**Background**

Laboratories fill 96-well plates with 8- and 12-channel pipettes, which draw all their tips full at once. For this they need a disposable reagent reservoir: an open trough that stands on the bench, is filled by pouring, is used once and is thrown away. It is a cheap consumable, sold non-sterile in bags of 100, and cost per piece matters more than anything except function.

**Goals**

- Hold 50 mL, with at least 3 mm between that level and the lowest point where it can overflow.
- Let a row of 8 or 12 tips at 9 mm pitch draw together. Twelve tips span 99 mm between outer centres, and their ends are about 1 mm across.
- Leave no more than 0.5 mL behind when the first tip draws air.
- Show the levels of 2.5, 5, 30 and 50 mL, each within 10%.
- Let the user pour leftovers into a bottle in a gathered stream.
- Stand without rocking, and be carried full in one hand.

**Constraints**

- Volume: 2 million a year.
- Size: within 170 x 95 mm on the bench, and no taller than 30 mm, so that short tips reach the bottom.
- Mass: 10 g or less when empty, to limit waste.
- Loads: a 5 N pinch across the long sides and 3 N from a row of tips pressed on the bottom, neither leaving a lasting dent.
- Packing: supplied nested. Each piece should add no more than 6 mm to the stack, and one must lift off without bringing the next. The lowest carries 99 others.
- Contents: water, buffers, dilute bleach and, briefly, ethanol, at 0 to 60 °C. Nothing may leach into the sample.
- It is not washed, autoclaved or reused.

## Design

**Fifty millilitres, and the last half**

The loads are small. Fifty millilitres of water weighs 0.05 x 9.81 = 0.49 N, so the fingers and the tips load the walls harder than the liquid does. The difficult part is the shape of the pool. It has to hold 50 mL within a 30 mm height, yet stay deep under twelve tips when little is left.

A flat floor fails first. At 29 mm wide and 114 mm long, 5 mL would stand 1.5 mm deep. A plain V from rim to root keeps the pool deep, but it holds little low down. With the mouth I want, 119 x 49 mm, and a height of 27 mm, 50 mL would stand 21 mm deep in the V and leave less than 2 mm below spouts 2.8 mm deep. Going to 30 mm would recover the margin, but it uses the whole height allowance and draws the trough deeper.

I put a step in the V instead. The floor slopes fall at 23 degrees to the middle from edges 8 mm above the bench. A steep step rises from there to 12 mm, then a 50-degree slope runs up to 22.6 mm. Above that, a steep band keeps the mouth from widening much further. Now 50 mL stands at 18.3 mm, and 5 mL still stands 5 mm above the lowest point.

Along the root of the V runs a round-bottomed channel, 3 mm wide and 108 mm long overall. Its round ends take 1.5 mm each, so 105 mm is level. Twelve tips need 99 + 1 = 100 mm, which leaves 2.5 mm at each end. The channel is one open groove, not a row of pockets, so 8 and 12 tips both fit and nobody has to line each tip up with a pocket. Filled to its shoulders it holds about 0.4 mL.

The level marks are fine raised lines along the long walls, each at the height where the trough holds its volume. A line on a draining floor can act as a dam. On the 23-degree floor the lines are therefore only 0.08 mm high, and their blended flanks reach 22 degrees, so the surface still falls all the way. On the 50-degree slopes there is room for 0.15 mm.

Each corner has a round spout groove running diagonally over the rim, 2.8 mm deep and nearly 10 mm wide. It overflows before the rim does and is meant to gather the stream. With four, any corner will do for either hand.

**Standing on something other than the trough**

A trough this shape would rock on its own root. Separate feet would mean more parts, so I turn the wall over at the rim and bring it down as a skirt to a flat flange of 150 x 82 mm. The trough hangs from the rim, and the fingers press on the skirt, not on the wetted wall.

The channel's underside hangs 0.78 mm above the bench. That is more than the 0.5 mm by which I expect forming to stray, so the flange touches first. When tips press hard, the floor bends until it lands on the bench, which stops it. Whether it springs back from there is to be tested.

A plain skirt panel of thin sheet has little stiffness against a pinch. I recess the panels 2 mm between corner buttresses and set arched ribs in them, four on each long side and one at each end. Each is 14.8 mm wide at its foot, 21.6 mm high and as deep as the recess. Folding a 0.35 mm wall over a 2 mm depth gives stiffness without more plastic. Buttresses and ribs narrow upward, so they leave the tool and enter the next shell freely.

**One sheet, eight at a stroke**

Injection moulding is the obvious rival. The shell has about 25,700 mm² of surface. Even a 0.9 mm moulded wall would weigh 25,700 x 0.9 x 0.00105 = 24 g, far over the limit. Thermoforming makes the whole thing, skirt and trough, from one thin sheet. At eight a stroke, 2 million a year takes 250,000 strokes, or about 350 hours at 5 s.

The material is white high-impact polystyrene, bought as virgin sheet on rolls. It forms easily, shears cleanly, is stiff for its thickness and bears the listed reagents. Polypropylene would resist more solvents, but nobody asks for that, and it is less stiff and harder to form evenly.

The sheet is 0.74 mm thick. The flange outline of 12,214 mm² is drawn to 2.1 times its area, so the mean wall is 0.74 / 2.1 = 0.35 mm. The trough would thin most, so a plug carries the hot sheet into it before air pressure lays it on the tool. The process asks for drafts, which are 6 degrees on the skirt and 6 to 8 on the trough's steep walls, and for rounded corners and no undercuts. The low stacking lugs have only 1 degree, so their release from the tool is to be tested. The flange lies in one plane, so a die can shear it all round in the same station.

**Getting a hundred apart again**

Skirts at 6 degrees with a 0.35 mm wall would wedge at a pitch of 0.35 / tan 6° = 3.3 mm. Something has to stop them earlier. Lugs that overhang their feet would let every shell stack the same way round, but they would have to be stripped off the tool at every stroke.

I use upright lugs 5.8 mm high and stagger them. The rear wall has two that stand 3.4 mm out from the skirt's foot, and each end wall has one that stands 2.4 mm out, toward the front. The front wall's two stand out only 1 mm, just enough for the rounds at their tops. Every other shell is turned half round, so its flange lands on the four long lugs below, one near each corner, on flat seats about 1 mm deep and 6 mm long. At 5.8 mm pitch the skirts keep 5.8 x tan 6° − 0.35 = 0.26 mm of air a side. Lugs 7.2 mm high would keep 0.4 mm, but would put each shell 1.2 mm over the pitch allowed.

Nothing is assembled. The line heats, forms, cools and trims the shells, then turns every other one, nests, counts and bags them.

**Against the brief**

- *50 mL with 3 mm spare:* met. The spouts are 5.9 mm above that level. A full reservoir still spills when tilted about 5 degrees toward a corner, so the carrying test must show that one hand keeps it level enough. If not, the spouts must be shallower.
- *8 or 12 tips:* met, with 105 mm of level channel.
- *0.5 mL left:* to be tested. The channel's 0.4 mL suggests it, but the strip of liquid may break early or late.
- *Marks within 10%:* met as drawn, to be tested as formed, as is how well white lines 0.08 mm high can be seen on a white floor. At 2.5 mL the pool is about 14 x 114 mm, so 10% is only 0.16 mm of height. A floor warped by the 0.5 mm that forming may stray would miss that, so it must be held flatter, and the low lines cut to levels measured on formed shells. The lines carry no numerals, so nothing tells the user which is which. That stays open until numerals are added to the model.
- *Pouring:* not met for a slow pour from a full trough. The flange corner juts about 12 mm past the spout's lip, 24 mm below it, so the stream lands on it until the tilt passes about 27 degrees, when only some 5 mL is left. The lip must reach further out or the flange corners be cut back, and the pour then tested.
- *No rocking:* met as drawn, by the 0.78 mm gap. Flange flatness is to be checked on formed shells.
- *Size:* met, at 150 x 82 x 27 mm against 170 x 95 x 30 mm.
- *Mass:* met, at 12,214 x 0.74 x 0.00105 = 9.5 g. Sheet of 0.9 mm would be stiffer, but its shells would weigh 11.5 g, 1.5 g too much. Sheet of 0.78 mm would only just reach 10 g, while at 0.74 mm a roll 5% over gauge still passes. The shells keep only (0.74 / 0.9)³ = 56% of the bending stiffness that 0.9 mm sheet would give, and must pass the pinch, floor, lifting and stack load tests.
- *5 N pinch and carrying full:* to be tested. I estimate that the long walls close by about 3.6 mm, where 0.9 mm sheet would close by 2 mm. The bending stress is about 1.5 times as high as in that sheet, so the test must show that the walls recover. The full weight is only 0.6 N, but a hard squeeze will crush the shell, and a robot would need broad, soft jaws.
- *3 N on the floor:* to be tested. I estimate 0.45 mm of give.
- *6 mm a piece in the stack:* met as drawn, at 5.8 mm. A single stack of 100 is 99 x 5.8 + 27 = 601 mm tall. The pitch of formed shells, and whether they part freely with 0.26 mm of air a side, have to be tested.
- *Lifting off singly, and carrying 99 others:* to be tested. The load is 99 x 0.0095 x 9.81 = 9.2 N, under 3 N a seat. Shells nested the same way round miss the flat seats and can wedge if pressed, so the packing line must turn them reliably.
- *Reagents and 0 to 60 °C:* within what polystyrene bears, as it softens only near 90 °C. A full shell at 60 °C, contact with ethanol and leaching from the white sheet are to be tested.
- *2 million a year:* met on the stroke count above.
- *Cost:* not costed. One sheet, one forming station and no assembly should keep it low, but sheet, trim waste, tool and machine time have to be priced before release.

design.py (build123d, millimetres) builds the pieces and their assembly, and ends with product, the parts list, where each made piece names the folder of its shop programs.

FILE: design.py
"""Disposable reagent reservoir, 50 mL: one shell, thermoformed from white polystyrene sheet."""
from math import atan2, cos, degrees, radians, tan

from build123d import *


sheet = 0.74  # gauge before forming
wall = 0.35  # the mean, once the sheet is drawn to 2.1 times its area
height = 27

# Flange and skirt
flange_length, flange_width, flange_radius = 150, 82, 10
skirt_length, skirt_width, skirt_radius = 134, 66, 5.5  # over the corner buttresses, at the bench
skirt_draft = 6
side_panel, end_panel = 101, 33  # between the buttresses, at the bench
panel_depth, panel_flare = 2, 4
flank = 45  # slope of the edges of panels and ribs

# Arched ribs, four a side and one at each end
rib_count, rib_pitch = 4, 22.8
rib_width, rib_height, rib_taper = 14.8, 21.6, 3.5

# Stacking lugs on the buttresses: two short ones on the front wall, and a long one near each corner
# Every other shell of a stack is turned half round, so that its flange lies on 1 mm of the flat top of each long lug below.
# The long lugs and their stagger take the place of an undercut
lug_width, lug_height, lug_draft = 7.6, 5.8, 1
lug_inset = 10.6  # from the skirt's corner
lug_proud, lug_reach = 1, 2.4  # a short lug out of the skirt's foot, a long lug past the foot of the turned shell
lug_x, lug_y = skirt_length / 2 - lug_inset, skirt_width / 2 - lug_inset
lugs = [pair for side in (-1, 1) for pair in (
    (Pos(side * lug_x, -skirt_width / 2), lug_proud),  # front wall
    (Pos(side * lug_x, skirt_width / 2) * Rot(0, 0, 180), lug_proud + lug_reach),  # rear wall
    (Pos(side * skirt_length / 2, -lug_y) * Rot(0, 0, side * 90), lug_reach))]  # end wall

# Trough: a steep band, a slope, a step and a V floor
mouth_length, mouth_width = 119, 49
trough_draft, end_draft = 8, 6
band_z, step_top_z, step_foot_z = 22.6, 12, 8
slope_angle = 50
root_z = 1.9  # where the two floor slopes meet

# Channel for a row of 12 tips at 9 mm pitch (96-well plate), 99 between the outer tips
channel_length, channel_radius = 108, 1.5
bench_gap = 0.78  # under the channel, more than the 0.5 that forming strays

# Pour spouts
spout_radius, spout_depth = 5.5, 2.8

# Graduations as (mL, length, relief), each at its true level
# They are fine raised lines, with flanks flatter than the wall that they lie on, so the whole floor drains to the channel.
capacity = 50
marks = ((capacity, 62, 0.15), (30, 80, 0.15), (5, 49, 0.08), (2.5, 49, 0.08))
mark_radius, mark_blend = 0.8, 0.3

# Blends
rim_blend, edge_blend, foot_blend = 1.2, 1.5, 0.5
lug_nose, lug_blend, lug_root_blend = 0.8, 0.7, 0.6
trough_blend, corner_blend, spout_blend, groove_blend = 3, 2, 2, 0.8
overrun = 4  # features run this far past the faces that trim them


def run(rise, angle):
    """How far a wall at this angle from the upright moves sideways over a rise."""
    return rise * tan(radians(angle))


band_y = mouth_width / 2 - run(height - band_z, trough_draft)
step_top_y = band_y - run(band_z - step_top_z, 90 - slope_angle)
step_foot_y = step_top_y - run(step_top_z - step_foot_z, trough_draft)
section = [(0, root_z), (step_foot_y, step_foot_z), (step_top_y, step_top_z), (band_y, band_z), (mouth_width / 2, height)]


def waterline(ml, dz=0.01):
    """Where this volume stands on the trough's long wall: y, z and the wall's slope there."""
    held = channel_radius**2 * channel_length  # what the channel adds below the V
    for (y0, z0), (y1, z1) in zip(section, section[1:]):
        for k in range(round((z1 - z0) / dz)):
            y, z = y0 + (y1 - y0) * k * dz / (z1 - z0), z0 + k * dz
            held += 2 * y * (mouth_length - 2 * run(height - z, end_draft)) * dz
            if held >= 1000 * ml:
                return y, z, degrees(atan2(z1 - z0, y1 - y0))


def creases(part, low=0.1, high=height + 1):
    """The edges of a body that are still sharp, between two heights."""
    faces = {}
    for face in part.faces():
        for edge in face.edges():
            faces.setdefault(edge, []).append(face)
    shared = [(edge, edge @ 0.5, pair) for edge, pair in faces.items() if len(pair) == 2]
    return ShapeList(edge for edge, at, (a, b) in shared if low < at.Z < high and a.normal_at(at).get_angle(b.normal_at(at)) > 2)


def on_walls(span, turn, places=(0,), lean=skirt_draft, inset=0):
    """Places at the foot of two opposite skirt walls: x along the wall, y up it, z outward."""
    return [Rot(0, 0, turn + side) * Pos(x, -span / 2, 0) * Rot(90 - lean, 0, 0) * Pos(0, 0, -inset) for side in (0, 180) for x in places]


def panel(width):
    """The recess between two buttresses, which widens toward the rim."""
    foot, top = width / 2 - run(overrun, panel_flare), width / 2 + run(height + overrun, panel_flare)
    with BuildPart() as recess:
        with BuildSketch():
            Polygon((-foot, -overrun), (foot, -overrun), (top, height + overrun), (-top, height + overrun), align=None)
        extrude(amount=panel_depth, taper=flank)
    return recess.part.rotate(Axis.Y, 180)


def rib():
    """A tapered rib with a round arch, as high as the panel is deep."""
    radius = (rib_width / 2 - run(rib_height, rib_taper)) / (1 / cos(radians(rib_taper)) - run(1, rib_taper))
    foot = rib_width / 2 + run(overrun, rib_taper)
    spring = Vector(0, rib_height - radius) + Vector(radius, 0).rotate(Axis.Z, rib_taper)
    with BuildPart() as arch:
        with BuildSketch():
            with BuildLine():
                Polyline((-spring.X, spring.Y), (-foot, -overrun), (foot, -overrun), spring)
                ThreePointArc(spring, (0, rib_height), (-spring.X, spring.Y))
            make_face()
        extrude(amount=panel_depth, taper=flank)
    return arch.part


def lug(proud):
    """A flat-topped block, which stands this far out from the foot of the skirt."""
    with BuildPart() as block:
        with BuildSketch(Plane.YZ) as profile:
            Polygon((-proud, 0), (overrun, 0), (overrun, lug_height), (run(lug_height, lug_draft) - proud, lug_height), align=None)
            fillet(profile.vertices().sort_by(Axis.X)[1], lug_nose)
        extrude(amount=lug_width / 2, both=True)
        draft(block.faces().filter_by(Axis.X), Plane.XY, lug_draft)
        fillet(creases(block.part) - block.faces().sort_by(Axis.Y)[-1].edges(), lug_blend)
    return block.part


def groove(length, radius):
    """A round-ended rod along x, for the spouts, the channel and the graduations."""
    with BuildPart() as rod:
        with BuildSketch(Plane.XZ):
            SlotOverall(length, 2 * radius)
            split(bisect_by=Plane.XZ, keep=Keep.BOTTOM)
        revolve(axis=Axis.X)
    return rod.part


def trough():
    """The room for the liquid."""
    side = [*section[1:-1], (mouth_width / 2 + run(overrun, trough_draft), height + overrun)]
    with BuildPart() as room:
        with BuildSketch(Plane.YZ) as profile:
            Polygon(section[0], *side, *[(-y, z) for y, z in reversed(side)], align=None)
            fillet(profile.vertices().filter_by_position(Axis.Y, 0, height), trough_blend)
        extrude(amount=mouth_length / 2, both=True)
        draft(room.faces().filter_by(Axis.X), Plane.XY.offset(height), -end_draft)
        fillet(creases(room.part), corner_blend)
    return room.part


def outer_form():
    """All that lies under the shell's upper face, down to a slab below the flange."""
    with BuildPart() as form:
        # Skirt, with its panels and ribs
        with BuildSketch():
            RectangleRounded(skirt_length, skirt_width, skirt_radius)
        extrude(amount=height, taper=skirt_draft)
        for span, turn, width, count in ((skirt_width, 0, side_panel, rib_count), (skirt_length, 90, end_panel, 1)):
            with Locations(on_walls(span, turn)):
                add(panel(width), mode=Mode.SUBTRACT)
            with Locations(on_walls(span, turn, [(k - (count - 1) / 2) * rib_pitch for k in range(count)], inset=panel_depth)):
                add(rib())
        split(bisect_by=Plane.XY)
        fillet(creases(form.part, high=rib_height), edge_blend)

        # Stacking lugs
        for place, proud in lugs:
            add(place * lug(proud))
        fillet(creases(form.part, high=rib_height), lug_root_blend)

        # Trough, spouts and rim
        add(trough(), mode=Mode.SUBTRACT)
        spout_z = height - spout_depth + spout_radius
        with Locations([Pos(x * mouth_length / 2, y * mouth_width / 2, spout_z) * Rot(0, 0, 45 * x * y) for x in (-1, 1) for y in (-1, 1)]):
            add(groove(5 * spout_radius, spout_radius), mode=Mode.SUBTRACT)
        lips = form.edges(Select.LAST).filter_by(GeomType.LINE).filter_by(lambda edge: abs((edge % 0).X * (edge % 0).Y) > 0.4).group_by(Axis.Z)[-1]
        fillet(lips, spout_blend)
        fillet(creases(form.part), rim_blend)

        # Channel and graduations
        with Locations((0, 0, bench_gap + wall + channel_radius)):
            add(groove(channel_length, channel_radius), mode=Mode.SUBTRACT)
        fillet(creases(form.part), groove_blend)
        for ml, length, relief in marks:
            y, z, slope = waterline(ml)
            with Locations([Rot(0, 0, turn) * Pos(0, y, z) * Rot(slope, 0, 0) * Pos(0, 0, relief - mark_radius) for turn in (0, 180)]):
                add(groove(length, mark_radius))
        fillet(creases(form.part), mark_blend)

        # Flange
        with BuildSketch(Plane.XY.offset(wall)):
            RectangleRounded(flange_length, flange_width, flange_radius)
        extrude(amount=-overrun)
        cut_edge = form.faces().filter_by(Plane.XY).sort_by(Axis.Z)[1].outer_wire().edges()
        fillet(creases(form.part) - cut_edge, foot_blend)
    return form.part


def make_reservoir():
    with BuildPart() as reservoir:
        add(outer_form())
        offset(amount=-wall, openings=reservoir.faces().filter_by_position(Axis.Z, -overrun, 0))
    return reservoir.part


if __name__ == "__main__":
    assembly = Compound(children=[
        Location((0, 0, 0)) * make_reservoir(),  # Reservoir-1
    ])

    pinch = [rib_pitch / 2, run(height / 2, skirt_draft) - skirt_width / 2, height / 2]  # fingers on a rib
    channel_floor = [0, 0, bench_gap + wall]
    dip = height - bench_gap - wall  # of the tips, from the rim to the floor
    give = 0.45  # of the floor, where it is drawn to 0.25 thick, under 3 N from the tips
    empty_grams = 9.5
    empty, full = empty_grams / 100, (empty_grams + capacity) / 100  # weights in N

    product = {
        "name": "Disposable reagent reservoir, 50 mL",
        "yearly": 2000000,
        "pieces": {"Reservoir": {"folder": "reservoir", "material": "HIPS", "finish": "white plastic"}},
        "bodies": {"reservoir": ["Reservoir-1"]},
        "order": [{"put": ["Reservoir-1"]}],
        "fills": [{"in": "Reservoir-1", "of": "water", "litres": capacity / 1000}],  # any watery reagent, filled to the top line
        "spec": {
            "size": [flange_length, flange_width, height],
            "grams": empty_grams + capacity,  # filled with water
            "mates": [],  # the channel is one open groove with no pitch, and the flange follows no standard
            "wetted": ["Reservoir-1"],
            "meets": ["water", "ethanol", "bleach"],  # ethanol only briefly and bleach only dilute
            "range_c": [0, 60],
            "loads": [  # a pinch on the long walls, and the tips on the floor
                {"on": "Reservoir-1", "newtons": 5, "way": [0, 1, 0], "at": pinch},
                {"on": "Reservoir-1", "newtons": 3, "way": [0, 0, -1], "at": channel_floor},
            ],
            "acts": [
                # The peak is an estimate of the suction between two shells
                {"act": "thin pick", "mate": "stack of reservoirs", "from": 0, "to": 30, "grip": "Reservoir-1", "at": pinch, "hold": "stack",
                 "by": ["weight", "suction"], "curve": [[0, 0], [1, 0.5], [6, 0.2], [30, empty]], "source": "worked"},
                {"act": "lift", "mate": "bench", "from": 0, "to": 50, "grip": "Reservoir-1", "at": pinch,
                 "by": ["weight"], "curve": [[0, 0], [1, empty], [50, empty]], "source": "worked"},
                # The hand holds the pipette, and its row of tips pushes on the floor
                {"act": "dip tips", "mate": "tip 200", "from": 0, "to": dip + give, "grip": "Reservoir-1", "at": channel_floor, "hold": "bench",
                 "by": ["channel floor"], "curve": [[0, 0], [dip, 0], [dip + give, 3]], "source": "worked"},
                {"act": "carry filled", "mate": "bench", "from": 0, "to": 50, "grip": "Reservoir-1", "at": pinch,
                 "by": ["weight", "liquid"], "curve": [[0, 0], [1, full], [50, full]], "source": "worked"},
                # Degrees of tilt toward a spout, against the weight that the hand carries
                {"act": "pour off", "mate": "waste bottle", "from": 0, "to": 90, "grip": "Reservoir-1", "at": pinch,
                 "by": ["weight", "liquid"], "curve": [[0, full], [6, full], [27, empty + 0.05], [55, empty], [90, empty]], "source": "worked"},
            ],
        },
    }
